Hello,

We hire out bench-top inspection and dosing machines to packing firms. Each machine needs a pair of belt-driven linear stages: a low one for the product tray, and a taller one for a camera or a nozzle. We expect to take 400 pairs a year. They run all day in paper dust, get knocked about, and come back to one technician with hand tools. He must be able to renew a belt without unbolting the stage. This is a middle-priced product.

Each stage moves 5 kg on a level bench at 0.3 g, reaches 700 mm/s and has at least 120 mm of travel. At rest its carriage must bear 350 N from above and 740 N from the side. The belt and its fixings should stand a pull of 200 N, as we may want stronger motors later.

Neither stage may be longer than 400 mm, and the pair may weigh 4 kg. The low one sits in a gap 110 mm wide, with its load face at most 30 mm above the bench; over one end there are 80 mm of height. The tall one's load face must lie at least 35 mm up, and all of the stage must stay below 60 mm. On one side it may reach 100 mm from its centreline.

We stock NEMA 17 steppers with 5 mm shafts, and drivers for 24 V and 2 A a phase. Loads bolt on with four M6 screws on 42 x 89.75 mm or four M5 on 60 x 50 mm, the first figure along the travel. The low stage is held by four M6 screws at 60 mm pitch on its centreline. The tall one is held by side brackets anywhere along it, with M5 nuts for the 20-series slot 6. These must go in after the stage is assembled.

The maker is a small milling and turning shop. It can't cut gear teeth, and its hardening stops at 55 HRC.

Regards

## Design

**What the loads ask for**

The moving parts of a stage should come to about 0.4 kg. With 5 kg on top, 0.3 g needs 5.4 x 2.94 = 16 N, and guide drag of up to 5 N makes it 21 N. That is little for a NEMA 17. The static loads shape the guide: 740 N from the side falls on the two wheels of one flank, 370 N each.

**Two motor positions, one guide**

The space round each stage settles its motor. In the low stage's gap, a motor lying beside a 73 mm wide end block would reach 36.5 + 48 = 84.5 mm from the centreline, where 55 mm are free. So it stands upright on the drive block and reaches 24 + 48 = 72 mm. On the tall stage the same arrangement would break the 60 mm limit even on the low block. Its motor lies at the side, and reaches 30.7 + 7.8 + 48 = 86.5 mm.

The motor's axis sets the belt. The low belt runs on edge round vertical axes, in the channel of a rail only 14 mm high. The tall belt lies flat, one run above the other. The tall rail carries the same guide 16 mm higher, so carriage, wheels, studs and belt clamps are common to both stages.

**V-wheels rather than ball rails**

A single miniature ball rail would stand in the middle, where the belt runs. Two would need mounting faces milled closely parallel. I choose four sealed V-wheels outside two V-edged races, 76 mm apart along the travel and 74 mm across. The middle stays free for the belt, and a worn wheel is replaced alone. Oiled felts in the carriage wipe the dust from the races, except the last 33 mm of the wheels' path at each end.

The races are 420 stainless, hardened to the shop's 55 HRC. Each lies in a groove of the rail, whose lips are rolled into notches in the race. No screws get in the wheels' way.

Two studs are pressed into the carriage. The other two slide in short slots, and set screws push their wheels onto the race. A slot gives its stud no support across the rail, so the lever runs from the wheel's middle up to the stud's head, 9.2 mm. A 4.73 mm stud then sees 370 x 9.2 / 10.4 = 327 MPa in bending. The 350 N from above bend it the other way, by 88 x 8 / 10.4 = 68 MPa, and the nut's pull adds about 120 MPa. A side push at the load face adds 90 x 8 / 10.4 = 69 MPa. Toughened 42CrMo4, which yields at about 900 MPa, carries the worst sum, 327 + 120 + 69 = 516.

**Rails and travel**

Both rails are extruded in 6063-T6, about 100 m of the low section and 116 m of the tall one a year, and then milled on the faces that guide. The low rail of 255 mm less the 100 mm carriage and 10 mm at each end leaves a stroke of 135 mm. The tall rail, at 290 mm, leaves 170 mm, as its carriage needs 167 mm to reach 700 mm/s at 0.3 g. Rubber bumpers stop the carriages at 153 and 188 mm in all.

The low rail has four 6.6 mm holes at 60 mm pitch in its floor. The tall one has a T-slot in each side, with the lips milled away at the drive end, where nuts drop in from the side.

**Belt, pulleys and thrust**

A ratio between motor and belt would add parts and play, and direct drive has the thrust. The belt is HTD 5M with glass cords, 9 mm wide on the low stage and 12 mm on the tall.

- Low: 13 teeth, 65 mm a turn, 646 rpm at 700 mm/s. The running torque of 0.4 Nm gives 0.4 / 0.01035 = 39 N. At top speed about 0.3 Nm remains, or 29 N.
- Tall: 18 teeth, 90 mm a turn, 467 rpm. 0.4 Nm gives 28 N, and even 0.3 Nm would give 21 N.

The shop can't hob teeth, so all four pulleys are turned from bought toothed bar, in one piece with their shafts or hubs. Each belt is tensioned to 40 N a run, which keeps the slack run taut at the running thrust.

**Keeping the belt's pull off the motors**

Two runs pull 80 N at the pulley, and the motor allows 28 N at 20 mm from its face, a moment of 560 Nmm. On the low stage the pull acts 13 mm out: 1,040 Nmm, too much for the shaft alone. So the pulley's lower end runs in a 695 bearing in a plate under the block. By the lever, the bearing takes 80 x 13 / 21 = 50 N and the motor 30 N at its face.

On the tall stage a 6001 bearing carries the pulley's far end. A split collar closes the pulley's slit nose on the motor's shaft, so that both turn as one. The motor then gets 80 x 24 / 54.5 = 35 N at 8 mm, or 280 Nmm. That is half the moment allowed, but puts 35 x 52.5 / 42 = 44 N on its front bearing, where 28 N at 20 mm put 43 N; this belt's tension must come down to 39 N a run, which puts 43 N there. A jaw coupling would need a second bearing and a longer motor mount. The tall pulley has no flanges, as it must enter through the 28 mm bearing bore.

**End blocks and belt clamps**

At 400 a year the end blocks are milled from 6061-T6 rather than cast. They are hollow, and open at the far end under a laser-cut cover, so the belt can be threaded with the stage bolted down. Dowels place each block on its rail, and M4 screws hold it.

Each belt end lies in a clamp of 7075-T6 with eight teeth. One clamp is fixed. The other slides along a slot in the carriage, is pulled with a pin and a spring balance, and is then locked by its two screws. One clamp shape serves both belts.

**Wiring**

The motors stand still, so no cable moves. Each has a keyed socket for the host's cable. The stages run open loop, without brake or encoder.

**Assembly and service**

The races go into the rails first. The carriage is rolled on and its wheels are preloaded until it drags 3 to 5 N; then the end blocks follow. Idlers, pulleys and motors come next, then belt, clamps and covers. For a new belt, the load and the covers come off and the clamp screws are taken out from above. The clamps then slide out past the carriage's end with the old belt.

**Check against the brief**

- Payload of 5 kg at 0.3 g: met by calculation on the low stage, with 29 N for 21 N. To be tested on the tall one, which has almost nothing to spare at speed.
- 700 mm/s: at 0.3 g a stroke of 135 mm allows a peak of only 630 mm/s. Reaching 700 takes 0.37 g, or 25 N with 5 kg. The low stage has that: met by calculation. On a rail of 255 mm the tall one would need 0.35 Nm at 467 rpm, and the 21 N from 0.3 Nm fall 4 N short. So its rail is 290 mm long: at 0.3 g and 21 N, its stroke of 170 mm allows 707 mm/s. Load and drag use up those 21 N, so the motor's torque at that speed is still to be tested. If it falls short, the tall pulley needs fewer teeth.
- Travel of 120 mm: met, 135 mm on the low stage and 170 mm on the tall.
- 350 N from above and 740 N from the side: the studs hold, at 516 MPa of 900; wheels and rolled-in races are to be tested.
- 200 N on belt and fixings: 25 N a tooth in the clamps and 33 N on the low pulley, to be tested. The present motors slip at 57 N and 41 N. Stronger ones would need more belt tension, and a new look at the shafts and the tall collar, which holds 2 Nm of the 2.9 needed.
- Length: met, 353.9 and 392 mm of 400. Mass: met, about 3.6 kg of 4 the pair.
- Low stage: met, 100 mm wide of 110, load face at 24 mm of 30, motor end at 72 mm of 80.
- Tall stage: met, load face at 40 mm for 35, highest point 50.8 mm of 60, 86.5 mm of 100 to the motor's side.
- Drivers, load holes and mountings: met, 2 A at 24 V, M6 on 42 x 89.75 mm, M5 on 60 x 50 mm, rails as above. Motors: met for the face and the 5 mm shaft. The shaft must be 16 mm long on the low stage and 24 mm on the tall, so stock motors may need theirs cut; the buyer must give their length and torque.
- Belt renewed in place: met, with the load off the carriage.
- All-day running, paper dust and knocks: not shown. The races need end wipers, which aren't in the model yet; wheel and belt life must be worked out, and knocks tested.
- Price: not costed.

Some weak spots stay open, and go to the buyer:

- The low stage's motor bolts, bottom plates and wheel nuts are reached from below, so a new motor or wheel means unbolting that stage.
- The low blocks are level with the carriage top, and the tall ones stand 10.8 mm above it. A load that overhangs the carriage needs a spacer, and at the low stage's motor it may overhang by 10 mm at most, or it strikes the motor before the carriage reaches its bumpers.
- The flat belt may drift 1.3 mm before it touches the edge of its passage; its tracking is to be tested.
- The bumpers take a slow homing run, but no crash at full speed, so the host machine needs limit switches.
- A lost step goes unseen, and an upright carriage would drop when the power is cut. These need regular homing or an encoder, and a brake.

design.py (build123d, millimetres) builds the pieces and their assembly, and ends with product, the parts list, where each made piece names the folder of its shop programs. Its other words: bodies: what moves as one, the first standing still; joins: how the copies of a body hold; joints: a tree, each at 0 in the pose drawn; flexible: thin and springy; stops: copies that meet at the end of a range; couples: gears, screws, belts and cables; cables: drawn only; order: each copy with the way it comes from, and how far; show: about six seconds of the product at work; stands: false if it is held, hung or bolted down; mounted: what a wall, door or bench holds; carries: the load of its use; yearly: how many are made in a year; spec: the ratings, loads, sizes and flows of such a product; drives: what moves each axis; tools: tool points with their payload. Part 1 of 2:

FILE: design.py
"""Two belt-driven linear stages on V-wheels: the low build with an upright motor, the tall build with a motor at its side."""
import math

from build123d import *


# ---- Layout. A stage's origin lies under the middle of its rail's idler end, and its own +x runs to the motor.
LOW_RAIL_L, TALL_RAIL_L = 255, 290  # the tall carriage needs 167 mm of stroke to reach 700 mm/s at 0.3 g
CARRIAGE_X = 129
OVERTRAVEL = 10
LOW_AT = (0, 0, 0)
TALL_AT = (-250, 195, 0)
HEADING = 90  # both rails run along y
LIFT = 16  # the tall rail carries the same guide this much higher

# ---- Fasteners. Every screw and nut takes medium threadlocker; M3 is tightened to 1.1 Nm, M4 to 2.2 Nm, a wheel's nut to 1.7 Nm,
# the pulley's set screw to 0.6 Nm, and a preload screw to no more than 0.05 Nm.
PITCH = {3: 0.5, 4: 0.7, 5: 0.8, 6: 1.0}
TAP_DRILL = {3: 2.5, 4: 3.3, 5: 4.2, 6: 5.0}
CLEAR = {3: 3.4, 4: 4.5, 6: 6.6}
HEAD_ROOM = 6  # for an M3 cap screw's head
DRILL_POINT = 0.3  # height of a drill's point over its diameter
LEAD_IN = 0.4
SUNK_HEAD_D, SUNK_HEAD_H = 6.72, 1.86  # ISO 10642 M3
NUT_FLATS, NUT_H = 7, 3.2  # ISO 4032 M4
DOWEL_D, DOWEL_L, DOWEL_OUT = 2, 8, 3  # m6 in H7, captive between two blind holes
DOWELS = [(-9, 2.3), (9, 2.3)]

# ---- Rails and races
BASE_W, WING_W, CHANNEL_W = 40, 52, 30.8
WING_Z, RAIL_H, FLOOR_T, SHOULDER_Z = 5.4, 14, 4.5, 8.6
LOW_TROUGH_W = 25.2
TALL_TROUGH_W, TALL_LEDGE_W, LEDGE_Z, SLIT_W = 23.4, 20, 13.5, 9.6
RETURN_W, RETURN_H = 14.6, 7  # passage of the tall belt's lower run
SLOT_Z, SLOT_MOUTH, SLOT_LIP, SLOT_H, SLOT_DEPTH = 9.5, 6.2, 1.5, 10.6, 5.7  # slot 6 of the 20 series, for its M5 T-nuts: neck 6, body up to 10 x 10 x 4
ENTRY_L, ENTRY_H, ENTRY_DEPTH, ENTRY_R = 10, 11, 2.2, 6  # the slots' lips are milled away at the drive end, where the nuts drop in
RAIL_R = 0.5
MOUNT_PITCH, MOUNT_HOLES = 60, 4  # for M6 button heads
LOW_RAIL_SCREWS = [(-16.4, 3.6), (16.4, 3.6)]
TALL_RAIL_SCREWS = [(-10.8, 8), (10.8, 8), (-15.5, 19), (15.5, 19)]
RAIL_SCREW_L, RAIL_THREAD = 16, 12.6  # so deep that a crash breaks a screw before it strips the rail
RACE_T, RACE_H, RACE_LAND = 4.75, 11.1, 0.4  # size 1 V-track, 90 degrees
RACE_HRC = 55
RACE_FOOT, RACE_Z, RACE_SHORT = 18, 9.8, 0.5
SWAGE_Y, SWAGE_DEPTH, SWAGE_STOCK = 24.5, 0.5, 0.13  # the rail's lips are rolled into a notch on either side of a race
RACE_APEX = RACE_FOOT + RACE_H

# ---- Belt: HTD 5M, sizes measured from its pitch line. It is tensioned to 40 N a run, so that the slack run stays taut at the running thrust.
BELT_PITCH, BELT_BACK, BELT_LAND = 5, 1.15, 0.57
TOOTH_D, TOOTH_IN = 3.05, 1.1
LOW_BELT_W, LOW_BELT_Z, TALL_BELT_W = 9, 11, 12
LOW_TEETH, TALL_TEETH = 13, 18
LOW_PITCH_R, TALL_PITCH_R = (n * BELT_PITCH / (2 * math.pi) for n in (LOW_TEETH, TALL_TEETH))
GROOVE_D, GROOVE_DEPTH, TIP_R = 3.2, 2.15, 0.45  # H5M pulley groove of ISO 13050, 0.15 wider than a tooth; its root is one arc

# ---- Carriage, at the heights that it has on the low rail
CARRIAGE_L, CARRIAGE_W, CARRIAGE_R, CARRIAGE_EDGE = 100, 100, 5, 0.8
CARRIAGE_BOTTOM, CARRIAGE_TOP = 2, 24
WAY_W, WAY_Z, CLAMP_WAY_W, CLAMP_WAY_Z, BELT_WAY_W, BELT_WAY_Z = 60, 15, 30, 20, 12.4, 20.7
M6_GRID, M6_DEPTH, M5_GRID = (42, 89.75), 12, (60, 50)
NUT_HOLE_X, NUT_HOLE_Y = -43.8, 9
CBORE_D, CBORE_DEPTH = 8.5, 2.2
SLIDE_ENDS = (-26, -5)  # travel of the tensioning clamp's screws
WHEEL_D, WHEEL_W, WHEEL_BORE, WHEEL_ROOT_D, WHEEL_HUB_D = 19.6, 7.9, 4.76, 15.9, 7.6  # size 1 V-wheel
WHEEL_X, WHEEL_Y = 38, RACE_APEX + WHEEL_ROOT_D / 2
WHEEL_POCKET_D = 21.6
SPACER_D, SPACER_BORE = 10, 4.8  # spans an adjusting stud's slot, and clears the wheel's sunk seal
SPACER_T = WAY_Z - RACE_Z - WHEEL_W / 2
STUD_SEAT_Z, STUD_END_Z, STUD_D, STUD_NECK_D = 19, 2, 4.73, 2.9
FIXED_HEAD_D, FIXED_HEAD_H, FIXED_CBORE_D = 9.3, 3.5, 9.5
FIXED_BODY_D, FIXED_BODY_L, STUD_GRIP = 6, 4, 0.04  # ground body in a reamed hole
ADJUST_HEAD_D, ADJUST_HEAD_H, ADJUST_CBORE_D, ADJUST_FLAT = 12, 4, 13.5, 3
ADJUST_SLOT_W, ADJUST_TRAVEL = 4.8, 1
PRELOAD_Z, PRELOAD_SPAN, PRELOAD_L = 21, 8, 8
FELT_T, FELT_H, FELT_FRONT, FELT_BACK, FELT_PRESS, FELT_RELIEF = 10, 10, 27, 40, 0.3, 5
FELT_POCKET_W = FELT_T - 0.6  # squeezes the felt

# ---- Belt clamp: grooves on top for the tall belt, a toothed slit underneath for the low belt
CLAMP_L, CLAMP_SIDES, CLAMP_BOTTOM, CLAMP_EDGE = 42, (-14, 6.5), 9, 1
CLAMP_X, CLAMP_HOLES, CLAMP_TEETH, CLAMP_THREAD = 29, (5, 17.5), 8, 5.4
PULL_HOLE = (3, 3.4)  # between the screws, for the pin that tensions the belt
KEEL_Y, KEEL_Z = -6, LOW_BELT_Z - LOW_BELT_W / 2  # carries the slit's teeth over the belt's whole width, beside the rail's M6 heads
CLAMP_SCREW_Y = -9.5
CLAMP_GROOVE_D, CLAMP_BED_Z, TOP_GROOVE_DEPTH, TOP_GROOVE_END = 3, 19.1, 2.2, -5
CLAMP_SLIT_Y, CLAMP_SLIT_W, CLAMP_SLIT_TOP, SLIT_GROOVE_Y = -10.65, 1.4, 15.6, -9.25
CLAMP_GROOVES = [(k - (CLAMP_TEETH - 1) / 2) * BELT_PITCH for k in range(CLAMP_TEETH)]
SPARE_TEETH, BELT_TAIL = 1, 3.4  # each end of an open belt runs on a little past its clamp

# ---- End blocks. A block's origin lies under the face that meets the rail; +x points away from the rail.
COVER_T, WALL_T, SEAM, COVER_THREAD, COVER_SCREW_L = 2.5, 6, 0.5, 4.5, 6
BUMPER_L, BUMPER_W, BUMPER_T, BUMPER_OUT, BUMPER_Y, BUMPER_Z = 9, 3, 3, 1, 22.5, 15.9
WINDOW_R = 2.5
LOW_W, LOW_H = 73, 24
LOW_IDLER_L, LOW_DRIVE_L = 38.7 - COVER_T, 60.2 - COVER_T
LOW_IDLER_X, LOW_DRIVE_X = 18.5, 30.5
LOW_COVER_SCREWS = [(-32.5, 16), (32.5, 4.5)]
LOW_WINDOW_Z = 5.5
LOW_CAVITY_W, LOW_CAVITY_Z, LOW_CAVITY_R, LOW_ROOF_T = 52, 17.5, 4.5, 2.5
BOSS_W, HUB_WAY_W = 21, 18
PLATE_T, PLATE_W, PLATE_R, POST_L = 5, 70, 3.5, 6.2  # bottom plates
IDLER_PLATE_PLAY, DRIVE_PLATE_PLAY = 0.05, 0.2  # the recess locates the idler plate, and the motor's shaft the drive plate
NOTCH_W, NOTCH_L, NOTCH_R, POST_R = 8.4, 4.6, 1.6, 2
PLATE_SCREW_Y, IDLER_SCREWS_X, DRIVE_SCREWS_X = 31, (10.5, 26), (13.5, 46.5)
PLATE_CBORE_D, PLATE_CBORE_DEPTH = 8, 3.5
TALL_W, TALL_H, TALL_L = 61.4, 50.8, 51 - COVER_T
TALL_AXIS_X, TALL_AXIS_Z = 27, 21.3
TALL_COVER_INSET = 4.5
TALL_COVER_SCREWS = [(TALL_COVER_INSET - TALL_W / 2, TALL_H - TALL_COVER_INSET), (TALL_W / 2 - TALL_COVER_INSET, TALL_COVER_INSET)]
TALL_CAVITY_W, TALL_ROOF_T, TALL_WALL_T, TALL_CAVITY_R = 39, 3.5, 4.5, 6.5
TALL_WINDOWS_Z = [(FLOOR_T, FLOOR_T + RETURN_H), (31.5, 40.5)]
TALL_BEVEL, CORNER_STEP = 6, (3, 10, 15)
SIDE_SCREWS, SIDE_THREAD = [(-8, -16), (16, -8), (8, 16), (-16, 8)], 7.8
MOTOR_PLATE_T, SPIGOT_H, MOTOR_PLATE_CBORE = 7.8, 2, (8, 4.4)

# ---- Pulleys and their bearings
JOURNAL_GRIP = 0.005  # journals are k5; the outer rings slide into H7 seats
SMALL_BEARING, SMALL_RING_D = (5, 13, 4), 7.6  # 695-2RS
BIG_BEARING, BIG_RING_D, BIG_BEARING_Y = (12, 28, 8), 17.1, 20  # 6001-2RS
CLIP_D, CLIP_T, CLIP_GROOVE_W, CLIP_BORE = 29.4, 1.2, 1.3, 25  # DIN 472 28 x 1.2
FLANGE_D, FLANGE_T, SMALL_SHOULDER = 24, 0.5, (7.2, 0.3)
TRACK_W = LOW_BELT_W + 1.4  # between the flanges: the HTD 5M belt runs free at its widest, 0.4 over
END_PLAY, SEAT_RELIEF = 0.1, (10, 0.6)
FLANGE_BORE, FLANGE_PLAY, STAKE = 15, 0.05, 0.3  # a flange's seat is staked into its countersink
HUB_D, HUB_H, HUB_SCREW_Z, HUB_SCREW_L, HUB_BORE_DEPTH = 13, 4.8, 8, 5, 14.2
TALL_FACE_W, BIG_SHOULDER_D, JOURNAL_END = 16, 15, 29
NOSE_D, NOSE_END, NOSE_SLIT, NOSE_LAND, NOSE_NECK_D = 10, 22, 0.8, 7.5, 9
COLLAR_D, COLLAR_SLIT, COLLAR_SCREW_R, COLLAR_SCREW_Z, COLLAR_SEAT = 22, 1.2, 8, 8.5, 3.5
RELIEF_W, RELIEF_DEPTH = 4, 3  # the collar's hinge, opposite its slit
COLLAR_Z = TALL_FACE_W / 2  # the collar stops against the pulley's side
COLLAR_W = NOSE_END - COLLAR_Z

# ---- NEMA 17 stepper, with four M3 threads 4.5 deep in its face. Its origin is the middle of that face.
MOTOR_W, MOTOR_L, MOTOR_HOLES, PILOT_D, PILOT_H = 42.3, 48, 31, 22, 2
MOTOR_BOLT_L, MOTOR_GRIP = 10, 6  # the bolts go 4 into the motor
CAP_BEVEL, STACK_BEVEL, STACK_Z, TIE_CBORE, TIE_L = 3.5, 6, (9, 38), (6.2, 3), 40
SHAFT_D, SHAFT_FLAT, SHAFT_FLAT_L, LOW_SHAFT_L, TALL_SHAFT_L = 5, 2, 15, 16, 24
ROTOR_D, ROTOR_TEETH, AIR_GAP, MAGNET = 25.8, 50, 0.1, (22, 2)
POLES, POLE_W, SHOE_T, SHOE_GAP, YOKE_D = 8, 4, 1.5, 2.2, 36
COIL_R, COIL_T, CAP_ROOM = (14.8, 17.3), 2.2, (37, 4)
MOTOR_BEARING, MOTOR_RING_D = (5, 16, 5), 8.5
LEAD_D, LEADS = 1, [(0, 2, "black"), (4, -2, "green"), (1, 6, "red"), (3, -6, "blue")]  # pole, pin and colour of A+, A-, B+, B
SOCKET_W, SOCKET_H, SOCKET_Y, SOCKET_WAYS, SOCKET_PITCH = 26, 7.5, (18.5, 25), 11, 2  # JST PH

DOWN = (Align.CENTER, Align.CENTER, Align.MAX)
UP = (Align.CENTER, Align.CENTER, Align.MIN)
FROM_X = (Align.MIN, Align.CENTER, Align.MIN)


# ---- Features. Holes go down from the current locations.
def bore(d, depth, lead_in=0):
    Cylinder(d / 2, depth, align=DOWN, mode=Mode.SUBTRACT)
    if lead_in:
        Cone(d / 2, d / 2 + lead_in, lead_in, align=DOWN, mode=Mode.SUBTRACT)


def drilled(d, depth):
    bore(d, depth)
    with Locations((0, 0, -depth)):
        Cone(0, d / 2, DRILL_POINT * d, align=DOWN, mode=Mode.SUBTRACT)


def drill_depth(size, thread):
    return thread + 1.6 * PITCH[size]


def tapped(size, thread):
    bore(size, thread)
    drilled(TAP_DRILL[size], drill_depth(size, thread))


def facing(way, points):
    """Locations whose z points along the way."""
    return Locations(*[Plane(p, z_dir=way).location for p in points])


def end_points(x, places):
    return [(x, y, z) for y, z in places]


def grid(dx, dy, x=0, y=0):
    return [(x + i * dx / 2, y + j * dy / 2) for i, j in ((-1, -1), (1, -1), (1, 1), (-1, 1))]


def mirrored(half):
    """A closed outline from its half at positive first coordinates."""
    return half + [(-p[0], *p[1:]) for p in reversed(half)]


def outline(corners, plane=Plane.XY):
    """A sketch through corners (u, v) or (u, v, radius)."""
    with BuildSketch(plane) as sketch:
        area = sum(a[0] * b[1] - a[1] * b[0] for a, b in zip(corners, corners[1:] + corners[:1]))
        Polygon(*[c[:2] for c in corners[::1 if area > 0 else -1]], align=None)
        for u, v, radius in (c for c in corners if len(c) > 2):
            fillet(sketch.vertices().sort_by_distance((u, v, 0))[0], radius)
    return sketch.sketch


def turned(profile):
    """Revolves a profile of (diameter, z) about z."""
    revolve(outline([(d / 2, z) for d, z in profile], Plane.XZ), Axis.Z)


def bevelled_square(width, bevel):
    h = width / 2
    return mirrored([(h - bevel, -h), (h, bevel - h), (h, h - bevel), (h - bevel, h)])


# ---- Rails
def wing(lift, swaged, stock):
    """Half outline of the guide, from under its wing to the channel's shoulder. stock: what the extrusion leaves for milling."""
    out, top, z, half = WING_W / 2 + stock + (0 if swaged else SWAGE_STOCK), RAIL_H + lift + stock, RACE_Z + lift, RACE_T / 2 - stock
    ridge = [(SWAGE_Y + SWAGE_DEPTH, half), (SWAGE_Y, half - SWAGE_DEPTH), (SWAGE_Y - SWAGE_DEPTH, half)] if swaged else []
    lip = [(out, half), *ridge, (RACE_FOOT + stock, half)]
    groove = [(y, z - h) for y, h in lip] + [(y, z + h) for y, h in reversed(lip)]
    return [(BASE_W / 2, WING_Z + lift, RAIL_R), (out, WING_Z + lift), *groove, (out, top), (CHANNEL_W / 2, top), (CHANNEL_W / 2, SHOULDER_Z + lift)]


def low_section(swaged=True, stock=0):
    trough = [(LOW_TROUGH_W / 2, SHOULDER_Z - (CHANNEL_W - LOW_TROUGH_W) / 2), (LOW_TROUGH_W / 2, FLOOR_T, RAIL_R)]
    return mirrored([(BASE_W / 2, -stock), *wing(0, swaged, stock), *trough])


def tall_section(swaged=True, stock=0):
    side, lip, back = BASE_W / 2, BASE_W / 2 - SLOT_LIP, BASE_W / 2 - SLOT_DEPTH
    t_slot = [(side, SLOT_Z - SLOT_MOUTH / 2), (lip, SLOT_Z - SLOT_MOUTH / 2), (lip, SLOT_Z - SLOT_H / 2, RAIL_R), (back, SLOT_Z - SLOT_H / 2, RAIL_R),
              (back, SLOT_Z + SLOT_H / 2, RAIL_R), (lip, SLOT_Z + SLOT_H / 2, RAIL_R), (lip, SLOT_Z + SLOT_MOUTH / 2), (side, SLOT_Z + SLOT_MOUTH / 2)]
    trough = [(TALL_TROUGH_W / 2, SHOULDER_Z + LIFT - (CHANNEL_W - TALL_TROUGH_W) / 2), (TALL_TROUGH_W / 2, LEDGE_Z + (TALL_TROUGH_W - TALL_LEDGE_W) / 2),
              (TALL_LEDGE_W / 2, LEDGE_Z), (SLIT_W / 2, LEDGE_Z, RAIL_R), (SLIT_W / 2, FLOOR_T + RETURN_H, RAIL_R),
              (RETURN_W / 2, FLOOR_T + RETURN_H, RAIL_R), (RETURN_W / 2, FLOOR_T, RAIL_R)]
    return mirrored([(side, -stock), *t_slot, *wing(LIFT, swaged, stock), *trough])


MOUNT_X = [LOW_RAIL_L / 2 + (k - (MOUNT_HOLES - 1) / 2) * MOUNT_PITCH for k in range(MOUNT_HOLES)]
RAIL_DOWEL_DEPTH = DOWEL_L - DOWEL_OUT + 0.8
BLOCK_DOWEL_DEPTH = DOWEL_OUT + 1


def rail_end_holes(length, screws):
    for x, way in ((0, (-1, 0, 0)), (length, (1, 0, 0))):
        with facing(way, end_points(x, screws)):
            tapped(4, RAIL_THREAD)
        with facing(way, end_points(x, DOWELS)):
            drilled(DOWEL_D, RAIL_DOWEL_DEPTH)


def make_low_rail(swaged=True):
    with BuildPart() as rail:
        extrude(outline(low_section(swaged), Plane.YZ), LOW_RAIL_L)
        with Locations(*[(x, 0, FLOOR_T) for x in MOUNT_X]):
            bore(CLEAR[6], FLOOR_T)
        rail_end_holes(LOW_RAIL_L, LOW_RAIL_SCREWS)
    return rail.part


ENTRY_Y = BASE_W / 2 - ENTRY_DEPTH + ENTRY_R


def make_tall_rail(swaged=True):
    with BuildPart() as rail:
        extrude(outline(tall_section(swaged), Plane.YZ), TALL_RAIL_L)
        # T-nuts go into the finished stage here, from the side
        with BuildSketch(Plane.XY.offset(SLOT_Z)):
            with Locations((TALL_RAIL_L, -ENTRY_Y), (TALL_RAIL_L, ENTRY_Y)):
                SlotCenterToCenter(2 * ENTRY_L, 2 * ENTRY_R)
        extrude(amount=ENTRY_H / 2, both=True, mode=Mode.SUBTRACT)
        rail_end_holes(TALL_RAIL_L, TALL_RAIL_SCREWS)
    return rail.part


NOTCH_Z = SWAGE_Y - RACE_FOOT


def v_race(rail_length):
    """Stands on its foot, with its V edge up."""
    with BuildPart() as race:
        notch = [(RACE_T / 2, NOTCH_Z - SWAGE_DEPTH), (RACE_T / 2 - SWAGE_DEPTH, NOTCH_Z), (RACE_T / 2, NOTCH_Z + SWAGE_DEPTH)]
        section = mirrored([(RACE_T / 2, 0), *notch, (RACE_T / 2, RACE_H - RACE_T / 2), (RACE_LAND / 2, RACE_H - RACE_LAND / 2)])
        extrude(outline(section, Plane.YZ), rail_length / 2 - RACE_SHORT, both=True)
    return race.part


def make_low_race():
    return v_race(LOW_RAIL_L)


def make_tall_race():
    return v_race(TALL_RAIL_L)


# ---- Carriage
FIXED_WHEELS = [(-WHEEL_X, WHEEL_Y), (WHEEL_X, WHEEL_Y)]
ADJUSTED_WHEELS = [(-WHEEL_X, -WHEEL_Y), (WHEEL_X, -WHEEL_Y)]
WHEELS = FIXED_WHEELS + ADJUSTED_WHEELS
PRELOAD_X = [x + side * PRELOAD_SPAN / 2 for x, _ in ADJUSTED_WHEELS for side in (-1, 1)]
CLAMP_SCREWS_X = [CLAMP_X - h for h in CLAMP_HOLES]
CBORE_HOLES = [(x, CLAMP_SCREW_Y) for x in CLAMP_SCREWS_X] + [(NUT_HOLE_X, -NUT_HOLE_Y), (NUT_HOLE_X, NUT_HOLE_Y)]
CARRIAGE_WAYS = [(WAY_W, WAY_Z), (CLAMP_WAY_W, CLAMP_WAY_Z), (BELT_WAY_W, BELT_WAY_Z)]


def make_carriage():
    with BuildPart() as carriage:
        with BuildSketch(Plane.XY.offset(CARRIAGE_BOTTOM)):
            RectangleRounded(CARRIAGE_L, CARRIAGE_W, CARRIAGE_R)
        extrude(amount=CARRIAGE_TOP - CARRIAGE_BOTTOM)
        chamfer(carriage.edges().group_by(Axis.Z)[-1], CARRIAGE_EDGE)
        for width, height in CARRIAGE_WAYS:
            Box(CARRIAGE_L, width, height, align=UP, mode=Mode.SUBTRACT)
        # Pockets for the wheels and the lubricators
        with BuildSketch():
            with Locations(*WHEELS):
                Circle(WHEEL_POCKET_D / 2)
            Rectangle(FELT_POCKET_W, 2 * FELT_BACK)
            with GridLocations(0, 2 * FELT_BACK - FELT_RELIEF, 1, 2):
                SlotCenterToCenter(FELT_POCKET_W, FELT_RELIEF)
        extrude(amount=WAY_Z, mode=Mode.SUBTRACT)
        with Locations((0, 0, CARRIAGE_TOP)):
            # Tapped holes for the load
            with Locations(*grid(*M6_GRID)):
                tapped(6, M6_DEPTH)
            with Locations(*grid(*M5_GRID)):
                bore(5, CARRIAGE_TOP)
            with Locations(*CBORE_HOLES):
                bore(CBORE_D, CBORE_DEPTH)
                bore(CLEAR[4], CARRIAGE_TOP)
            with Locations(*FIXED_WHEELS):
                bore(FIXED_CBORE_D, CARRIAGE_TOP - STUD_SEAT_Z, LEAD_IN)
                bore(FIXED_BODY_D, CARRIAGE_TOP)
            with Locations(*ADJUSTED_WHEELS):
                bore(ADJUST_CBORE_D, CARRIAGE_TOP - STUD_SEAT_Z, LEAD_IN)
        # Slots for the two adjustable studs and for the tensioning clamp
        with BuildSketch(Plane.XY.offset(CARRIAGE_TOP)):
            with Locations(*ADJUSTED_WHEELS):
                SlotCenterToCenter(ADJUST_TRAVEL, ADJUST_SLOT_W, rotation=90)
        extrude(amount=-CARRIAGE_TOP, mode=Mode.SUBTRACT)
        for width, depth in ((CBORE_D, CBORE_DEPTH), (CLEAR[4], CARRIAGE_TOP)):
            with BuildSketch(Plane.XY.offset(CARRIAGE_TOP)):
                with Locations((sum(SLIDE_ENDS) / 2, CLAMP_SCREW_Y)):
                    SlotCenterToCenter(SLIDE_ENDS[1] - SLIDE_ENDS[0], width)
            extrude(amount=-depth, mode=Mode.SUBTRACT)
        # The preload screws reach the studs' heads from the side
        with facing((0, -1, 0), [(x, -CARRIAGE_W / 2, PRELOAD_Z) for x in PRELOAD_X]):
            bore(3, CARRIAGE_W / 2 - WHEEL_Y - ADJUST_FLAT)
    return carriage.part


def stud_shank():
    """Profile of a stud's M4 end and of the journal for its wheel."""
    journal = RACE_Z - WHEEL_W / 2 + 1.6
    return [(0, STUD_END_Z), (4 - 2 * 0.5, STUD_END_Z), (4, STUD_END_Z + 0.5), (4, journal - 1.4), (STUD_NECK_D, journal - 1.4),
            (STUD_NECK_D, journal), (4, journal), (STUD_D, journal + LEAD_IN)]


def stud_head(d, height):
    top = STUD_SEAT_Z + height
    return [(d, STUD_SEAT_Z), (d, top - LEAD_IN), (d - 2 * LEAD_IN, top), (0, top)]


def fixed_stud_profile():
    body, z = FIXED_BODY_D + STUD_GRIP, STUD_SEAT_Z - FIXED_BODY_L
    return [*stud_shank(), (STUD_D, z), (body, z + 0.8), (body, STUD_SEAT_Z), *stud_head(FIXED_HEAD_D, FIXED_HEAD_H)]


def adjusting_stud_profile():
    return [*stud_shank(), (STUD_D, STUD_SEAT_Z), *stud_head(ADJUST_HEAD_D, ADJUST_HEAD_H)]


def make_fixed_stud():
    with BuildPart() as stud:
        turned(fixed_stud_profile())
    return stud.part


def make_adjusting_stud():
    """Two set screws bear on the flat of its head, keep it from turning, and push the wheel onto the race.
    The preload is set before the belt goes in, with the nut only snug: the screws go in by turns until the play is gone and the carriage drags
    3 to 5 N (0.05 Nm gives 170 N on a wheel at most). Then the nut is tightened from below; loosening it and the screws backs the wheel off."""
    with BuildPart() as stud:
        turned(adjusting_stud_profile())
        with Locations((0, -ADJUST_FLAT - ADJUST_HEAD_D / 2, STUD_SEAT_Z)):
            Box(ADJUST_HEAD_D, ADJUST_HEAD_D, ADJUST_HEAD_H, align=UP, mode=Mode.SUBTRACT)
    return stud.part


def make_ring(inside, outside, width):
    with BuildPart() as ring:
        Cylinder(outside / 2, width, align=UP)
        Cylinder(inside / 2, width, align=UP, mode=Mode.SUBTRACT)
    return ring.part


def make_wheel_spacer():
    return make_ring(SPACER_BORE, SPACER_D, SPACER_T)


def make_wheel():
    """Outer ring of a sealed double-row V-wheel."""
    half, rim = WHEEL_W / 2, (WHEEL_D - WHEEL_ROOT_D) / 2
    side = [(WHEEL_HUB_D, half - 0.3), (WHEEL_ROOT_D - 2, half - 0.3), (WHEEL_ROOT_D - 2, half), (WHEEL_D - 3.4, half), (WHEEL_D, half - 1.7), (WHEEL_D, rim)]
    with BuildPart() as wheel:
        turned([*side, (WHEEL_ROOT_D, 0), *[(d, -z) for d, z in reversed(side)]])
    return wheel.part


FELT_OUTLINE = [(FELT_FRONT, -FELT_H / 2), (FELT_BACK, -FELT_H / 2), (FELT_BACK, FELT_H / 2), (FELT_FRONT, FELT_H / 2),
                (FELT_FRONT, RACE_APEX - FELT_PRESS - FELT_FRONT), (RACE_APEX - FELT_PRESS, 0), (FELT_FRONT, FELT_FRONT + FELT_PRESS - RACE_APEX)]


def make_lubricator():
    """Oiled felt, pushed into its pocket. Its notch presses on the race, which also keeps it from dropping out."""
    with BuildPart() as felt:
        extrude(outline(FELT_OUTLINE), FELT_T)
    return felt.part


CLAMP_TAPPED = [(side * h, CLAMP_SCREW_Y) for side in (-1, 1) for h in CLAMP_HOLES]
PULL_HOLES = [(side * sum(CLAMP_HOLES) / 2, CLAMP_SCREW_Y) for side in (-1, 1)]


def make_belt_clamp():
    """The same from either end, so that it serves both ends of both belts.
    With its screws half a turn loose the tensioning clamp slides freely and keeps the belt's teeth. A spring balance pulls it at 40 N, by a pin
    in the hole between the screws, while they are tightened; the free run then sounds 57 Hz on the low stage and 44 Hz on the tall."""
    near, far = CLAMP_SIDES
    ball_z = CLAMP_BED_Z - TOP_GROOVE_DEPTH + CLAMP_GROOVE_D / 2
    with BuildPart() as clamp:
        bed = [(far, CLAMP_BED_Z), (-BELT_WAY_W / 2, CLAMP_BED_Z), (-BELT_WAY_W / 2, CLAMP_WAY_Z)]
        keel = [(CLAMP_SLIT_Y, CLAMP_BOTTOM), (CLAMP_SLIT_Y, KEEL_Z), (KEEL_Y, KEEL_Z), (KEEL_Y, CLAMP_BOTTOM)]
        section = [(near, CLAMP_BOTTOM), *keel, (far, CLAMP_BOTTOM), *bed, (near + CLAMP_EDGE, CLAMP_WAY_Z), (near, CLAMP_WAY_Z - CLAMP_EDGE)]
        extrude(outline(section, Plane.YZ), CLAMP_L / 2, both=True)
        # The slit is 0.3 narrower than the low belt's back and pinches it; the pull acts in the middle of its teeth
        with BuildSketch():
            with Locations((0, CLAMP_SLIT_Y)):
                Rectangle(CLAMP_L, CLAMP_SLIT_W)
            with Locations(*[(x, SLIT_GROOVE_Y) for x in CLAMP_GROOVES]):
                Circle(CLAMP_GROOVE_D / 2)
        extrude(amount=CLAMP_SLIT_TOP, mode=Mode.SUBTRACT)
        # The screws draw these grooves up, and squeeze the tall belt against the carriage's roof
        with BuildSketch(Plane.XZ.offset(-TOP_GROOVE_END)):
            with Locations(*[(x, ball_z + TOP_GROOVE_DEPTH / 2) for x in CLAMP_GROOVES]):
                SlotCenterToCenter(TOP_GROOVE_DEPTH, CLAMP_GROOVE_D, rotation=90)
        extrude(amount=TOP_GROOVE_END - far, mode=Mode.SUBTRACT)
        with Locations(*[(x, TOP_GROOVE_END, ball_z) for x in CLAMP_GROOVES]):
            Cylinder(CLAMP_GROOVE_D / 2, TOP_GROOVE_DEPTH, align=UP, mode=Mode.SUBTRACT)
            Sphere(CLAMP_GROOVE_D / 2, mode=Mode.SUBTRACT)
        with Locations(*[(x, y, CLAMP_WAY_Z) for x, y in CLAMP_TAPPED]):
            tapped(4, CLAMP_THREAD)
        with Locations(*[(x, y, CLAMP_WAY_Z) for x, y in PULL_HOLES]):
            bore(*PULL_HOLE)
    return clamp.part


# ---- Belts, drawn with the clamped run at negative y
FIRST_TOOTH = CARRIAGE_X + CLAMP_X + CLAMP_GROOVES[0] - SPARE_TEETH * BELT_PITCH
LAST_TOOTH = 2 * CARRIAGE_X - FIRST_TOOTH
LOW_LOOP = (-LOW_IDLER_X, LOW_RAIL_L + LOW_DRIVE_X, LOW_PITCH_R)
TALL_LOOP = (-TALL_AXIS_X, TALL_RAIL_L + TALL_AXIS_X, TALL_PITCH_R)


def belt_teeth(idler, drive, radius):
    """The middle of every tooth, from the fixed clamp round both pulleys to the tensioning clamp."""
    span, wrap, r = drive - idler, math.pi * radius, radius - TOOTH_IN
    count = round((2 * span + 2 * wrap - FIRST_TOOTH + LAST_TOOTH) / BELT_PITCH) + 1
    teeth = []
    for k in range(count):
        s = FIRST_TOOTH - drive + k * BELT_PITCH
        centre, side = (drive, 1) if s < wrap + span else (idler, -1)
        s -= (side < 0) * (wrap + span)
        turn = min(max(s, 0), wrap) / radius
        run = min(s, 0) - max(s - wrap, 0)
        teeth.append((centre + side * (r * math.sin(turn) + run), -side * r * math.cos(turn)))
    return teeth


def pulley_turns(idler, drive, radius):
    """The angles at which the idler's and the drive pulley's grooves meet the belt's teeth."""
    teeth = belt_teeth(idler, drive, radius)
    return [math.degrees(math.atan2(y, x - centre)) for (x, y), centre in ((min(teeth), idler), (max(teeth), drive))]


def make_belt(idler, drive, radius, width):
    with BuildPart() as belt:
        with BuildSketch():
            with Locations(((idler + drive) / 2, 0)):
                SlotCenterToCenter(drive - idler, 2 * (radius + BELT_BACK))
                SlotCenterToCenter(drive - idler, 2 * (radius - BELT_LAND), mode=Mode.SUBTRACT)
            with Locations((CARRIAGE_X, -radius)):
                Rectangle(FIRST_TOOTH - LAST_TOOTH - 2 * BELT_TAIL, BELT_PITCH, mode=Mode.SUBTRACT)
            with Locations(*belt_teeth(idler, drive, radius)):
                Circle(TOOTH_D / 2)
        extrude(amount=width / 2, both=True)
    return belt.part


# ---- End blocks
def rail_face(screws, lift):
    """Screw holes, dowel holes and bumper pockets in the face that meets the rail."""
    with facing((-1, 0, 0), end_points(0, screws)):
        bore(CLEAR[4], WALL_T)
    with facing((-1, 0, 0), end_points(0, DOWELS)):
        drilled(DOWEL_D, BLOCK_DOWEL_DEPTH)
    with BuildSketch(Plane.YZ) as pockets:
        with Locations((-BUMPER_Y, BUMPER_Z + lift), (BUMPER_Y, BUMPER_Z + lift)):
            SlotOverall(BUMPER_L, BUMPER_W)
    extrude(pockets.sketch, BUMPER_T - BUMPER_OUT, mode=Mode.SUBTRACT)


def window(width, bottom, top, radius=WINDOW_R):
    return mirrored([(width / 2, bottom, radius), (width / 2, top, radius)])


def across(half):
    """A closed outline from its half at positive y."""
    return half + [(p[0], -p[1], *p[2:]) for p in reversed(half)]


LOW_WINDOW = mirrored([(LOW_TROUGH_W / 2 + 1, LOW_WINDOW_Z, WINDOW_R), (CHANNEL_W / 2, SHOULDER_Z + 1, WINDOW_R), (CHANNEL_W / 2, LOW_CAVITY_Z, WINDOW_R)])


def plate_recess(length, past):
    """The recess for a low block's bottom plate; two posts stay beside it for the cover's screws."""
    return across([(WALL_T, PLATE_W / 2, PLATE_R), (length - POST_L, PLATE_W / 2, PLATE_R), (length - POST_L, LOW_CAVITY_W / 2, POST_R), (length + past, LOW_CAVITY_W / 2)])


def plate_outline(length, play):
    """A bottom plate fills its recess, and is notched round the heads of the rail screws."""
    start, side, post, tongue = WALL_T + play, PLATE_W / 2 - play, length - POST_L - play, LOW_CAVITY_W / 2 - play
    inner, outer = (LOW_RAIL_SCREWS[1][0] + s * NOTCH_W / 2 for s in (-1, 1))
    return across([(start, inner), (WALL_T + NOTCH_L, inner, NOTCH_R), (WALL_T + NOTCH_L, outer, NOTCH_R), (start, outer), (start, side, PLATE_R + 0.5),
                   (post, side, PLATE_R + 0.5), (post, tongue, NOTCH_R), (length - play, tongue)])


def low_cavity(length, near=-LOW_CAVITY_W / 2, far=LOW_CAVITY_W / 2):
    return [(WALL_T, near, LOW_CAVITY_R), (length, near), (length, far), (WALL_T, far, LOW_CAVITY_R)]


def plate_screws(xs):
    return [(x, side * PLATE_SCREW_Y) for x in xs for side in (-1, 1)]


def low_block(block, length, screws_x):
    """What both low blocks have in common: they are hollowed from below."""
    Box(length, LOW_W, LOW_H, align=FROM_X)
    chamfer(block.faces().sort_by(Axis.X)[-1].edges(), SEAM)
    extrude(outline(plate_recess(length, 0)), PLATE_T, mode=Mode.SUBTRACT)
    extrude(outline(low_cavity(length)), LOW_CAVITY_Z, mode=Mode.SUBTRACT)
    extrude(outline(LOW_WINDOW, Plane.YZ), WALL_T, mode=Mode.SUBTRACT)
    rail_face(LOW_RAIL_SCREWS, 0)
    with Locations(*[(x, y, LOW_H) for x, y in plate_screws(screws_x)]):
        bore(PLATE_CBORE_D, PLATE_CBORE_DEPTH)
        bore(CLEAR[4], LOW_H)
    with facing((1, 0, 0), end_points(length, LOW_COVER_SCREWS)):
        tapped(3, COVER_THREAD)


SMALL_BEARING_Z = TRACK_W / 2 + FLANGE_T + SMALL_SHOULDER[1]  # from the belt's middle to either bearing
UPPER_SEAT_Z = LOW_BELT_Z + SMALL_BEARING_Z + SMALL_BEARING[2] + END_PLAY
IDLER_POCKETS = [(-LOW_CAVITY_W / 2, -BOSS_W / 2), (BOSS_W / 2, LOW_CAVITY_W / 2)]


def make_low_idler_block():
    with BuildPart() as block:
        low_block(block, LOW_IDLER_L, IDLER_SCREWS_X)
        for near, far in IDLER_POCKETS:
            extrude(outline(low_cavity(LOW_IDLER_L, near, far)), LOW_H - LOW_ROOF_T, mode=Mode.SUBTRACT)
        # Seat of the upper 695 bearing
        with facing((0, 0, -1), [(LOW_IDLER_X, 0, LOW_CAVITY_Z)]):
            bore(SMALL_BEARING[1], UPPER_SEAT_Z - LOW_CAVITY_Z, LEAD_IN)
            bore(SEAT_RELIEF[0], UPPER_SEAT_Z - LOW_CAVITY_Z + SEAT_RELIEF[1])
    return block.part


PILOT_BORE = PILOT_D + 0.05


def motor_bolt_hole():
    """A clearance hole up from the seat of a bolt's head, and the room for that head."""
    Cylinder(CLEAR[3] / 2, MOTOR_GRIP, align=UP, mode=Mode.SUBTRACT)
    bore(HEAD_ROOM, MOTOR_GRIP)


def make_low_drive_block():
    with BuildPart() as block:
        low_block(block, LOW_DRIVE_L, DRIVE_SCREWS_X)
        # A key reaches the pulley's set screw along this channel
        extrude(outline(low_cavity(LOW_DRIVE_L, -HUB_WAY_W / 2, HUB_WAY_W / 2)), LOW_H - LOW_ROOF_T, mode=Mode.SUBTRACT)
        # NEMA 17 face; the motor is bolted on from below
        with Locations((LOW_DRIVE_X, 0, LOW_H)):
            bore(PILOT_BORE, LOW_H, LEAD_IN)
        with Locations(*[(x, y, LOW_H - MOTOR_GRIP) for x, y in grid(MOTOR_HOLES, MOTOR_HOLES, LOW_DRIVE_X)]):
            motor_bolt_hole()
    return block.part


def bottom_plate(length, play, screws_x, axis_x):
    with BuildPart() as plate:
        extrude(outline(plate_outline(length, play)), PLATE_T)
        with Locations(*[(x, y, PLATE_T) for x, y in plate_screws(screws_x)]):
            bore(4, PLATE_T)
        # Seat of a 695 bearing
        with Locations((axis_x, 0, PLATE_T)):
            bore(SMALL_BEARING[1], SMALL_BEARING[2], LEAD_IN)
            bore(SEAT_RELIEF[0], PLATE_T)
    return plate.part


def make_idler_plate():
    return bottom_plate(LOW_IDLER_L, IDLER_PLATE_PLAY, IDLER_SCREWS_X, LOW_IDLER_X)


def make_drive_plate():
    """Its bearing takes 50 N of the belt's 80, and leaves the motor 30 N at its face, where 28 N are allowed 20 mm out.
    The plate goes on before the belt and centres itself on the motor's shaft; then its screws lock it."""
    return bottom_plate(LOW_DRIVE_L, DRIVE_PLATE_PLAY, DRIVE_SCREWS_X, LOW_DRIVE_X)


TALL_CAVITY = window(TALL_CAVITY_W, TALL_ROOF_T, TALL_H - TALL_ROOF_T, TALL_CAVITY_R)
TALL_WINDOWS = [window(RETURN_W, bottom, top) for bottom, top in TALL_WINDOWS_Z]
CLIP_Y = BIG_BEARING_Y + BIG_BEARING[2] + END_PLAY


def side_points(side, places):
    """Places round the pulley's axis on a tall block's side, as seen from that side."""
    return [(TALL_AXIS_X - side * u, side * TALL_W / 2, TALL_AXIS_Z + v) for u, v in places]


def tall_block(block, bearing_sides):
    """What both tall blocks have in common: they are hollowed from the cover's end, and the pulley goes in through the bearing bore."""
    Box(TALL_L, TALL_W, TALL_H, align=FROM_X)
    chamfer(block.faces().sort_by(Axis.X)[-1].edges(), SEAM)
    extrude(outline(TALL_CAVITY, Plane.YZ.offset(TALL_WALL_T)), TALL_L, mode=Mode.SUBTRACT)
    for opening in TALL_WINDOWS:
        extrude(outline(opening, Plane.YZ), WALL_T, mode=Mode.SUBTRACT)
    rail_face(TALL_RAIL_SCREWS, LIFT)
    for side in (-1, 1):
        with facing((0, side, 0), side_points(side, [(0, 0)])):
            bore(BIG_BEARING[1], TALL_W / 2, LEAD_IN)
        with facing((0, side, 0), side_points(side, SIDE_SCREWS)):
            tapped(4, SIDE_THREAD)
    for side in bearing_sides:
        with facing((0, -side, 0), [(TALL_AXIS_X, side * CLIP_Y, TALL_AXIS_Z)]):
            bore(CLIP_D, CLIP_GROOVE_W)
    with facing((1, 0, 0), end_points(TALL_L, TALL_COVER_SCREWS)):
        tapped(3, COVER_THREAD)


def make_tall_idler_block():
    with BuildPart() as block:
        tall_block(block, (-1, 1))
    return block.part


def make_tall_drive_block():
    with BuildPart() as block:
        tall_block(block, (1,))
        chamfer(block.faces().sort_by(Axis.X)[0].edges().sort_by(Axis.Z)[-1], TALL_BEVEL)
        # Steps in the lower corners, beside the rail
        with BuildSketch(Plane.YZ):
            with Locations((-TALL_W / 2, 0), (TALL_W / 2, 0)):
                RectangleRounded(2 * CORNER_STEP[1], 2 * CORNER_STEP[2], WINDOW_R)
        extrude(amount=CORNER_STEP[0], mode=Mode.SUBTRACT)
        # The motor's bolts and their driver pass right through the block, with the cover off and the belt out or slack.
        with facing((0, 1, 0), side_points(1, grid(MOTOR_HOLES, MOTOR_HOLES))):
            bore(HEAD_ROOM, TALL_W)
    return block.part


def cover_outline(width, height):
    return window(width, 0, height, SEAM)


def cover(width, height, screws):
    """Lies flat, with its countersinks up."""
    with BuildPart() as plate:
        extrude(outline(cover_outline(width, height)), COVER_T)
        with Locations(*[(y, z, COVER_T) for y, z in screws]):
            CounterSinkHole(CLEAR[3] / 2, SUNK_HEAD_D / 2, counter_sink_angle=90)
    return plate.part


def make_low_cover():
    return cover(LOW_W, LOW_H, LOW_COVER_SCREWS)


def make_tall_cover():
    return cover(TALL_W, TALL_H, TALL_COVER_SCREWS)


def make_bumper():
    with BuildPart() as bumper:
        with BuildSketch():
            SlotOverall(BUMPER_L, BUMPER_W)
        extrude(amount=BUMPER_T)
    return bumper.part


SPIGOT_D = BIG_BEARING[1] - 0.05


def make_motor_plate():
    """Its spigot centres it in the block's bearing bore; the other side is a NEMA 17 face."""
    with BuildPart() as plate:
        Cylinder(SPIGOT_D / 2, SPIGOT_H, align=DOWN)
        chamfer(plate.edges().sort_by(Axis.Z)[0], LEAD_IN)
        extrude(outline(bevelled_square(MOTOR_W, CAP_BEVEL)), MOTOR_PLATE_T)
        with Locations((0, 0, MOTOR_PLATE_T)):
            bore(PILOT_BORE, MOTOR_PLATE_T + SPIGOT_H, LEAD_IN)
            with Locations(*SIDE_SCREWS):
                bore(*MOTOR_PLATE_CBORE)
                bore(CLEAR[4], MOTOR_PLATE_T)
        with Locations(*[(x, y, MOTOR_PLATE_T - MOTOR_GRIP) for x, y in grid(MOTOR_HOLES, MOTOR_HOLES)]):
            motor_bolt_hole()
    return plate.part


# ---- Pulleys: each is one piece with its shaft or hub, and has its origin in the middle of its teeth.
# They are turned from HTD 5M toothed bar instead of being hobbed
LOW_TIP_D, TALL_TIP_D = 2 * (LOW_PITCH_R - BELT_LAND), 2 * (TALL_PITCH_R - BELT_LAND)
FLANGE_Z, FLANGE_SEAT_D = TRACK_W / 2 + FLANGE_T, FLANGE_BORE - FLANGE_PLAY


def tooth_form(teeth, tip_d):
    with BuildSketch() as form:
        Circle(tip_d / 2)
        with PolarLocations(tip_d / 2 - GROOVE_DEPTH + GROOVE_D / 2, teeth):
            Circle(GROOVE_D / 2, mode=Mode.SUBTRACT)
        fillet(form.vertices(), TIP_R)
    return form.sketch


def journal(d, shoulder_d, start, seat, end):
    return [(shoulder_d, start), (shoulder_d, seat), (d, seat), (d, end - LEAD_IN), (d - 2 * LEAD_IN, end), (0, end)]


def reverse(profile):
    return [(d, -z) for d, z in reversed(profile)]


def flange_seat(staked):
    """A ring punch sinks a vee in the seat's face, and spreads its edge into the flange's countersink."""
    d, low = FLANGE_SEAT_D, FLANGE_Z - STAKE
    edge = [(d, low), (d + 2 * STAKE, FLANGE_Z), (d - STAKE, FLANGE_Z), (d - 2 * STAKE, low), (d - 3 * STAKE, FLANGE_Z)] if staked else [(d, FLANGE_Z)]
    return [(d, TRACK_W / 2), *edge]


HUB_TOP, SHAFT_BORE = FLANGE_Z + HUB_H, SHAFT_D + 0.01
HUB = [(HUB_D, FLANGE_Z), (HUB_D, HUB_TOP - LEAD_IN), (HUB_D - 2 * LEAD_IN, HUB_TOP), (0, HUB_TOP)]
SMALL_JOURNAL = journal(SMALL_BEARING[0] + JOURNAL_GRIP, SMALL_SHOULDER[0], FLANGE_Z, SMALL_BEARING_Z, SMALL_BEARING_Z + SMALL_BEARING[2])
BIG_JOURNAL = journal(BIG_BEARING[0] + JOURNAL_GRIP, BIG_SHOULDER_D, TALL_FACE_W / 2, BIG_BEARING_Y, JOURNAL_END)


def make_low_idler(staked=True):
    with BuildPart() as idler:
        extrude(tooth_form(LOW_TEETH, LOW_TIP_D), TRACK_W / 2, both=True)
        end = flange_seat(staked) + SMALL_JOURNAL
        turned(reverse(end) + end)
    return idler.part


def make_low_pulley(staked=True):
    """It stands on the drive plate's bearing, which sets it level with the idler; its screw bears on the flat of the motor's shaft."""
    with BuildPart() as pulley:
        extrude(tooth_form(LOW_TEETH, LOW_TIP_D), TRACK_W / 2, both=True)
        turned(reverse(flange_seat(staked) + SMALL_JOURNAL) + flange_seat(staked) + HUB)
        with Locations((0, 0, HUB_TOP)):
            bore(SHAFT_BORE, LEAD_IN, LEAD_IN)
            drilled(SHAFT_BORE, HUB_BORE_DEPTH)
        with facing((1, 0, 0), [(HUB_D / 2, 0, HUB_SCREW_Z)]):
            bore(3, HUB_D / 2)
    return pulley.part


def make_pulley_flange():
    with BuildPart() as flange:
        Cylinder(FLANGE_D / 2, FLANGE_T, align=UP)
        with Locations((0, 0, FLANGE_T)):
            bore(FLANGE_BORE, FLANGE_T, STAKE)
    return flange.part


def make_tall_idler():
    with BuildPart() as idler:
        extrude(tooth_form(TALL_TEETH, TALL_TIP_D), TALL_FACE_W / 2, both=True)
        turned(reverse(BIG_JOURNAL) + BIG_JOURNAL)
    return idler.part


NOSE_BORE_DEPTH, NOSE_SLIT_DEPTH = COLLAR_W, COLLAR_W - 1
LAND_D, LAND_Z, NECK_Z = NOSE_D - 0.02, NOSE_END - NOSE_LAND, COLLAR_Z + 0.3
NOSE = [(LAND_D, COLLAR_Z), (LAND_D, NECK_Z), (NOSE_NECK_D, NECK_Z), (NOSE_NECK_D, LAND_Z), (LAND_D, LAND_Z),
        (LAND_D, NOSE_END - LEAD_IN), (LAND_D - 2 * LEAD_IN, NOSE_END), (0, NOSE_END)]


def make_tall_pulley():
    """The collar bears on the land of the nose's four jaws; the neck behind it springs, and the jaws close on the motor's shaft however the collar is turned.
    Pulley and rotor then run as one shaft. The belt puts 35 N on the motor 8 mm from its face: half the allowed moment, and the allowed load on its
    front bearing. The free length of the motor's shaft takes up 0.05 of offset with 5 N."""
    with BuildPart() as pulley:
        extrude(tooth_form(TALL_TEETH, TALL_TIP_D), TALL_FACE_W / 2, both=True)
        turned(reverse(BIG_JOURNAL) + NOSE)
        with Locations((0, 0, NOSE_END)):
            bore(SHAFT_BORE, LEAD_IN, LEAD_IN)
            drilled(SHAFT_BORE, NOSE_BORE_DEPTH)
            Box(NOSE_SLIT, NOSE_D, NOSE_SLIT_DEPTH, align=DOWN, mode=Mode.SUBTRACT)
            Box(NOSE_D, NOSE_SLIT, NOSE_SLIT_DEPTH, align=DOWN, mode=Mode.SUBTRACT)
    return pulley.part


def make_collar():
    """The relief lets it close by 0.3 mm a kN: the widest play, 0.07, takes 230 N of the screw's 1,830, and the clamp holds 2 Nm."""
    with BuildPart() as collar:
        Cylinder(COLLAR_D / 2, COLLAR_W, align=UP)
        with Locations((0, 0, COLLAR_W)):
            bore(NOSE_D, COLLAR_W)
        chamfer(collar.edges().filter_by(GeomType.CIRCLE), LEAD_IN)
        with Locations((0, COLLAR_D / 2, 0)):
            Box(COLLAR_SLIT, COLLAR_D, COLLAR_W, align=UP, mode=Mode.SUBTRACT)
        with Locations((0, -COLLAR_D / 2, 0)):
            Box(RELIEF_W, 2 * RELIEF_DEPTH, COLLAR_W, align=UP, mode=Mode.SUBTRACT)
        with facing((1, 0, 0), [(COLLAR_D / 2, COLLAR_SCREW_R, COLLAR_SCREW_Z)]):
            bore(HEAD_ROOM, COLLAR_D / 2 - COLLAR_SEAT)
            bore(CLEAR[3], COLLAR_D / 2)
            bore(3, COLLAR_D)
        # The seat of the screw's head runs out through the rim
        with Locations((COLLAR_SEAT, COLLAR_SCREW_R, COLLAR_SCREW_Z)):
            Box(COLLAR_D, COLLAR_D, HEAD_ROOM, align=(Align.MIN, Align.MIN, Align.CENTER), mode=Mode.SUBTRACT)
    return collar.part


# ---- The motor, bought as one unit
def motor_slice(bevel, bottom, top, hole=CLEAR[3]):
    extrude(outline(bevelled_square(MOTOR_W, bevel), Plane.XY.offset(bottom)), top - bottom)
    with Locations(*[(x, y, top) for x, y in grid(MOTOR_HOLES, MOTOR_HOLES)]):
        bore(hole, top - bottom)


def make_front_cap():
    """Tapped M3 right through: the motor's own tie screws take the inner half of each thread."""
    with BuildPart() as cap:
        motor_slice(CAP_BEVEL, 0, STACK_Z[0], 3)
        Cylinder(PILOT_D / 2, PILOT_H, align=DOWN)
        with Locations((0, 0, STACK_Z[0])):
            bore(*CAP_ROOM)
            bore(MOTOR_BEARING[1], STACK_Z[0])
            bore(MOTOR_RING_D + 1, MOTOR_L)
    return cap.part


def make_stator():
    with BuildPart() as stator:
        motor_slice(STACK_BEVEL, *STACK_Z)
        with BuildSketch():
            Circle(YOKE_D / 2)
            Circle(ROTOR_D / 2 + AIR_GAP + SHOE_T, mode=Mode.SUBTRACT)
            with PolarLocations(YOKE_D / 2, POLES):
                Rectangle(YOKE_D / 2, POLE_W, mode=Mode.SUBTRACT)
            with PolarLocations(ROTOR_D / 2, POLES, start_angle=180 / POLES):
                Rectangle(4 * SHOE_T, SHOE_GAP)
            Circle(ROTOR_D / 2 + AIR_GAP)
        extrude(amount=MOTOR_L, mode=Mode.SUBTRACT)
    return stator.part

def make_coil():
    stack = STACK_Z[1] - STACK_Z[0]
    with BuildPart() as coil:
        with BuildSketch(Plane.YZ.offset(COIL_R[0])):
            with Locations((0, sum(STACK_Z) / 2)):
                RectangleRounded(POLE_W + 2 * COIL_T, stack + 2 * COIL_T, COIL_T)
                Rectangle(POLE_W, stack, mode=Mode.SUBTRACT)
        extrude(amount=COIL_R[1] - COIL_R[0])
    return coil.part


REAR_BEARING_Z = STACK_Z[1] + CAP_ROOM[1]
SOCKET_AT = (0, SOCKET_Y[0], STACK_Z[1])
FROM_Y = (Align.CENTER, Align.MIN, Align.MIN)


def make_rear_cap():
    with BuildPart() as cap:
        motor_slice(CAP_BEVEL, STACK_Z[1], MOTOR_L)
        chamfer(cap.faces().sort_by(Axis.Z)[-1].outer_wire().edges(), SEAM)
        with facing((0, 0, -1), [(0, 0, STACK_Z[1])]):
            bore(*CAP_ROOM)
            bore(MOTOR_BEARING[1], CAP_ROOM[1] + MOTOR_BEARING[2])
            bore(MOTOR_RING_D + 1, MOTOR_L)
        with Locations(*[(x, y, MOTOR_L) for x, y in grid(MOTOR_HOLES, MOTOR_HOLES)]):
            bore(*TIE_CBORE)
        with Locations((0, COIL_R[0], STACK_Z[1])):
            Box(SOCKET_W - 6, MOTOR_W, CAP_ROOM[1], align=FROM_Y, mode=Mode.SUBTRACT)
        with Locations(SOCKET_AT):
            Box(SOCKET_W, MOTOR_W, SOCKET_H, align=FROM_Y, mode=Mode.SUBTRACT)
    return cap.part


def make_socket():
    """Keyed JST PH header."""
    depth = SOCKET_Y[1] - SOCKET_Y[0]
    with BuildPart() as socket:
        with Locations(SOCKET_AT):
            Box(SOCKET_W, depth, SOCKET_H, align=FROM_Y)
            with Locations((0, 1.5, 2)):
                Box(SOCKET_W - 3, depth, SOCKET_H - 4, align=FROM_Y, mode=Mode.SUBTRACT)
                Box(SOCKET_W - 10, depth, SOCKET_H - 3, align=FROM_Y, mode=Mode.SUBTRACT)
                with Locations((0, 0, 1.2)), GridLocations(SOCKET_PITCH, 0, SOCKET_WAYS, 1):
                    Box(0.5, depth - 2.5, 0.5, align=FROM_Y)
    return socket.part


def make_rotor(shaft_length):
    """Two toothed halves, half a tooth apart, with the magnet between them."""
    middle, half = sum(STACK_Z) / 2, (STACK_Z[1] - STACK_Z[0] - MAGNET[1]) / 2
    with BuildPart() as rotor:
        turned([(0, -shaft_length), (SHAFT_D - 1, -shaft_length), (SHAFT_D, 0.5 - shaft_length), (SHAFT_D, 0), (MOTOR_RING_D, 0),
                (MOTOR_RING_D, REAR_BEARING_Z + MOTOR_BEARING[2]), (SHAFT_D, REAR_BEARING_Z + MOTOR_BEARING[2]), (SHAFT_D, MOTOR_L - 0.5), (0, MOTOR_L - 0.5)])
        with Locations((0, 0, middle)):
            Cylinder(MAGNET[0] / 2, MAGNET[1])
        for z, offset in ((STACK_Z[0], 0), (STACK_Z[1] - half, 180 / ROTOR_TEETH)):
            with BuildSketch(Plane.XY.offset(z)):
                Circle(ROTOR_D / 2)
                with PolarLocations(ROTOR_D / 2, ROTOR_TEETH, start_angle=offset):
                    Rectangle(1.4, 0.9, mode=Mode.SUBTRACT)
            extrude(amount=half)
        with Locations((SHAFT_FLAT, 0, -shaft_length)):
            Box(SHAFT_D, SHAFT_D, SHAFT_FLAT_L, align=FROM_X, mode=Mode.SUBTRACT)
    return rotor.part


# ---- Standard parts. A screw's origin lies under its head, or on top of a countersunk one, and its shank points down.
def make_screw(d, length, head, key, key_depth):
    """head: its profile from the shank outward and up; key: across the hexagon's flats, or 0 for a cross recess."""
    tip = 0.12 * d
    with BuildPart() as screw:
        turned([(0, -length), (d - 2 * tip, -length), (d, tip - length), *head, (0, head[-1][1])])
        with BuildSketch(Plane.XY.offset(head[-1][1])):
            if key:
                RegularPolygon(key / 2, 6, major_radius=False)
            else:
                Rectangle(d, d / 4)
                Rectangle(d / 4, d)
        extrude(amount=-key_depth, mode=Mode.SUBTRACT)
    return screw.part


def make_cap_screw(d, length):
    head, key = {3: (5.5, 2.5), 4: (7, 3)}[d]
    return make_screw(d, length, [(d, 0), (head, 0), (head, 0.9 * d), (head - 0.2 * d, d)], key, 0.55 * d)


def make_button_screw(length):
    return make_screw(4, length, [(4, 0), (7.6, 0), (7.6, 0.35), (6.9, 0.9), (5.4, 1.65), (3.2, 2.2)], 2.5, 1.3)


def make_sunk_screw():
    return make_screw(3, COVER_SCREW_L, [(3, -SUNK_HEAD_H), (SUNK_HEAD_D, 0)], 2, 1.3)


def make_tie_screw():
    return make_screw(3, TIE_L, [(3, 0), (5.6, 0), (5.6, 1.1), (4.7, 1.9), (3.2, 2.4)], 0, 1.4)


def make_set_screw(length):
    return make_screw(3, length, [(3, 0)], 1.5, 2)


def make_nut():
    with BuildPart() as nut:
        turned([(4, 0), (NUT_FLATS, 0), (NUT_FLATS + 1.2, 0.45), (NUT_FLATS + 1.2, NUT_H - 0.45), (NUT_FLATS, NUT_H), (4, NUT_H)])
        with BuildSketch():
            RegularPolygon(NUT_FLATS / 2, 6, major_radius=False)
        extrude(amount=NUT_H, mode=Mode.INTERSECT)
    return nut.part


def make_dowel():
    with BuildPart() as dowel:
        Cylinder(DOWEL_D / 2, DOWEL_L, align=UP)
        chamfer(dowel.edges().filter_by(GeomType.CIRCLE), 0.2)
    return dowel.part


def make_circlip():
    with BuildPart() as clip:
        with BuildSketch():
            Circle(CLIP_D / 2)
            with Locations((0, 0.5)):
                Circle(CLIP_BORE / 2, mode=Mode.SUBTRACT)
            with PolarLocations(CLIP_BORE / 2 - 0.7, 2, start_angle=68, angular_range=88):
                Circle(2.2)
                Circle(1, mode=Mode.SUBTRACT)
            Rectangle(5, CLIP_D, align=(Align.CENTER, Align.MIN), mode=Mode.SUBTRACT)
        extrude(amount=CLIP_T)
    return clip.part


# ---- Places
def on(frame, way, points):
    return [frame * Plane(p, z_dir=way).location for p in points]


LOW, TALL = Location(LOW_AT, HEADING), Location(TALL_AT, HEADING)
GUIDES = [LOW, TALL * Pos(Z=LIFT)]
CARRIAGES = [guide * Pos(X=CARRIAGE_X) for guide in GUIDES]
LOW_IDLER, LOW_DRIVE = LOW * Rot(Z=180), LOW * Pos(X=LOW_RAIL_L)
TALL_IDLER, TALL_DRIVE = TALL * Rot(Z=180), TALL * Pos(X=TALL_RAIL_L)
BLOCKS = [(LOW_IDLER, LOW_IDLER_L, LOW_RAIL_SCREWS, LOW_COVER_SCREWS, WALL_T, 0), (LOW_DRIVE, LOW_DRIVE_L, LOW_RAIL_SCREWS, LOW_COVER_SCREWS, WALL_T, 0),
          (TALL_IDLER, TALL_L, TALL_RAIL_SCREWS, TALL_COVER_SCREWS, TALL_WALL_T, LIFT), (TALL_DRIVE, TALL_L, TALL_RAIL_SCREWS, TALL_COVER_SCREWS, TALL_WALL_T, LIFT)]
ON_END = Plane.YZ.location
WHEEL_PLACES = [carriage * Pos(x, y, RACE_Z) for carriage in CARRIAGES for x, y in WHEELS]
LOW_BELT, TALL_BELT = LOW * Pos(Z=LOW_BELT_Z), TALL * Pos(Z=TALL_AXIS_Z) * Rot(X=-90)
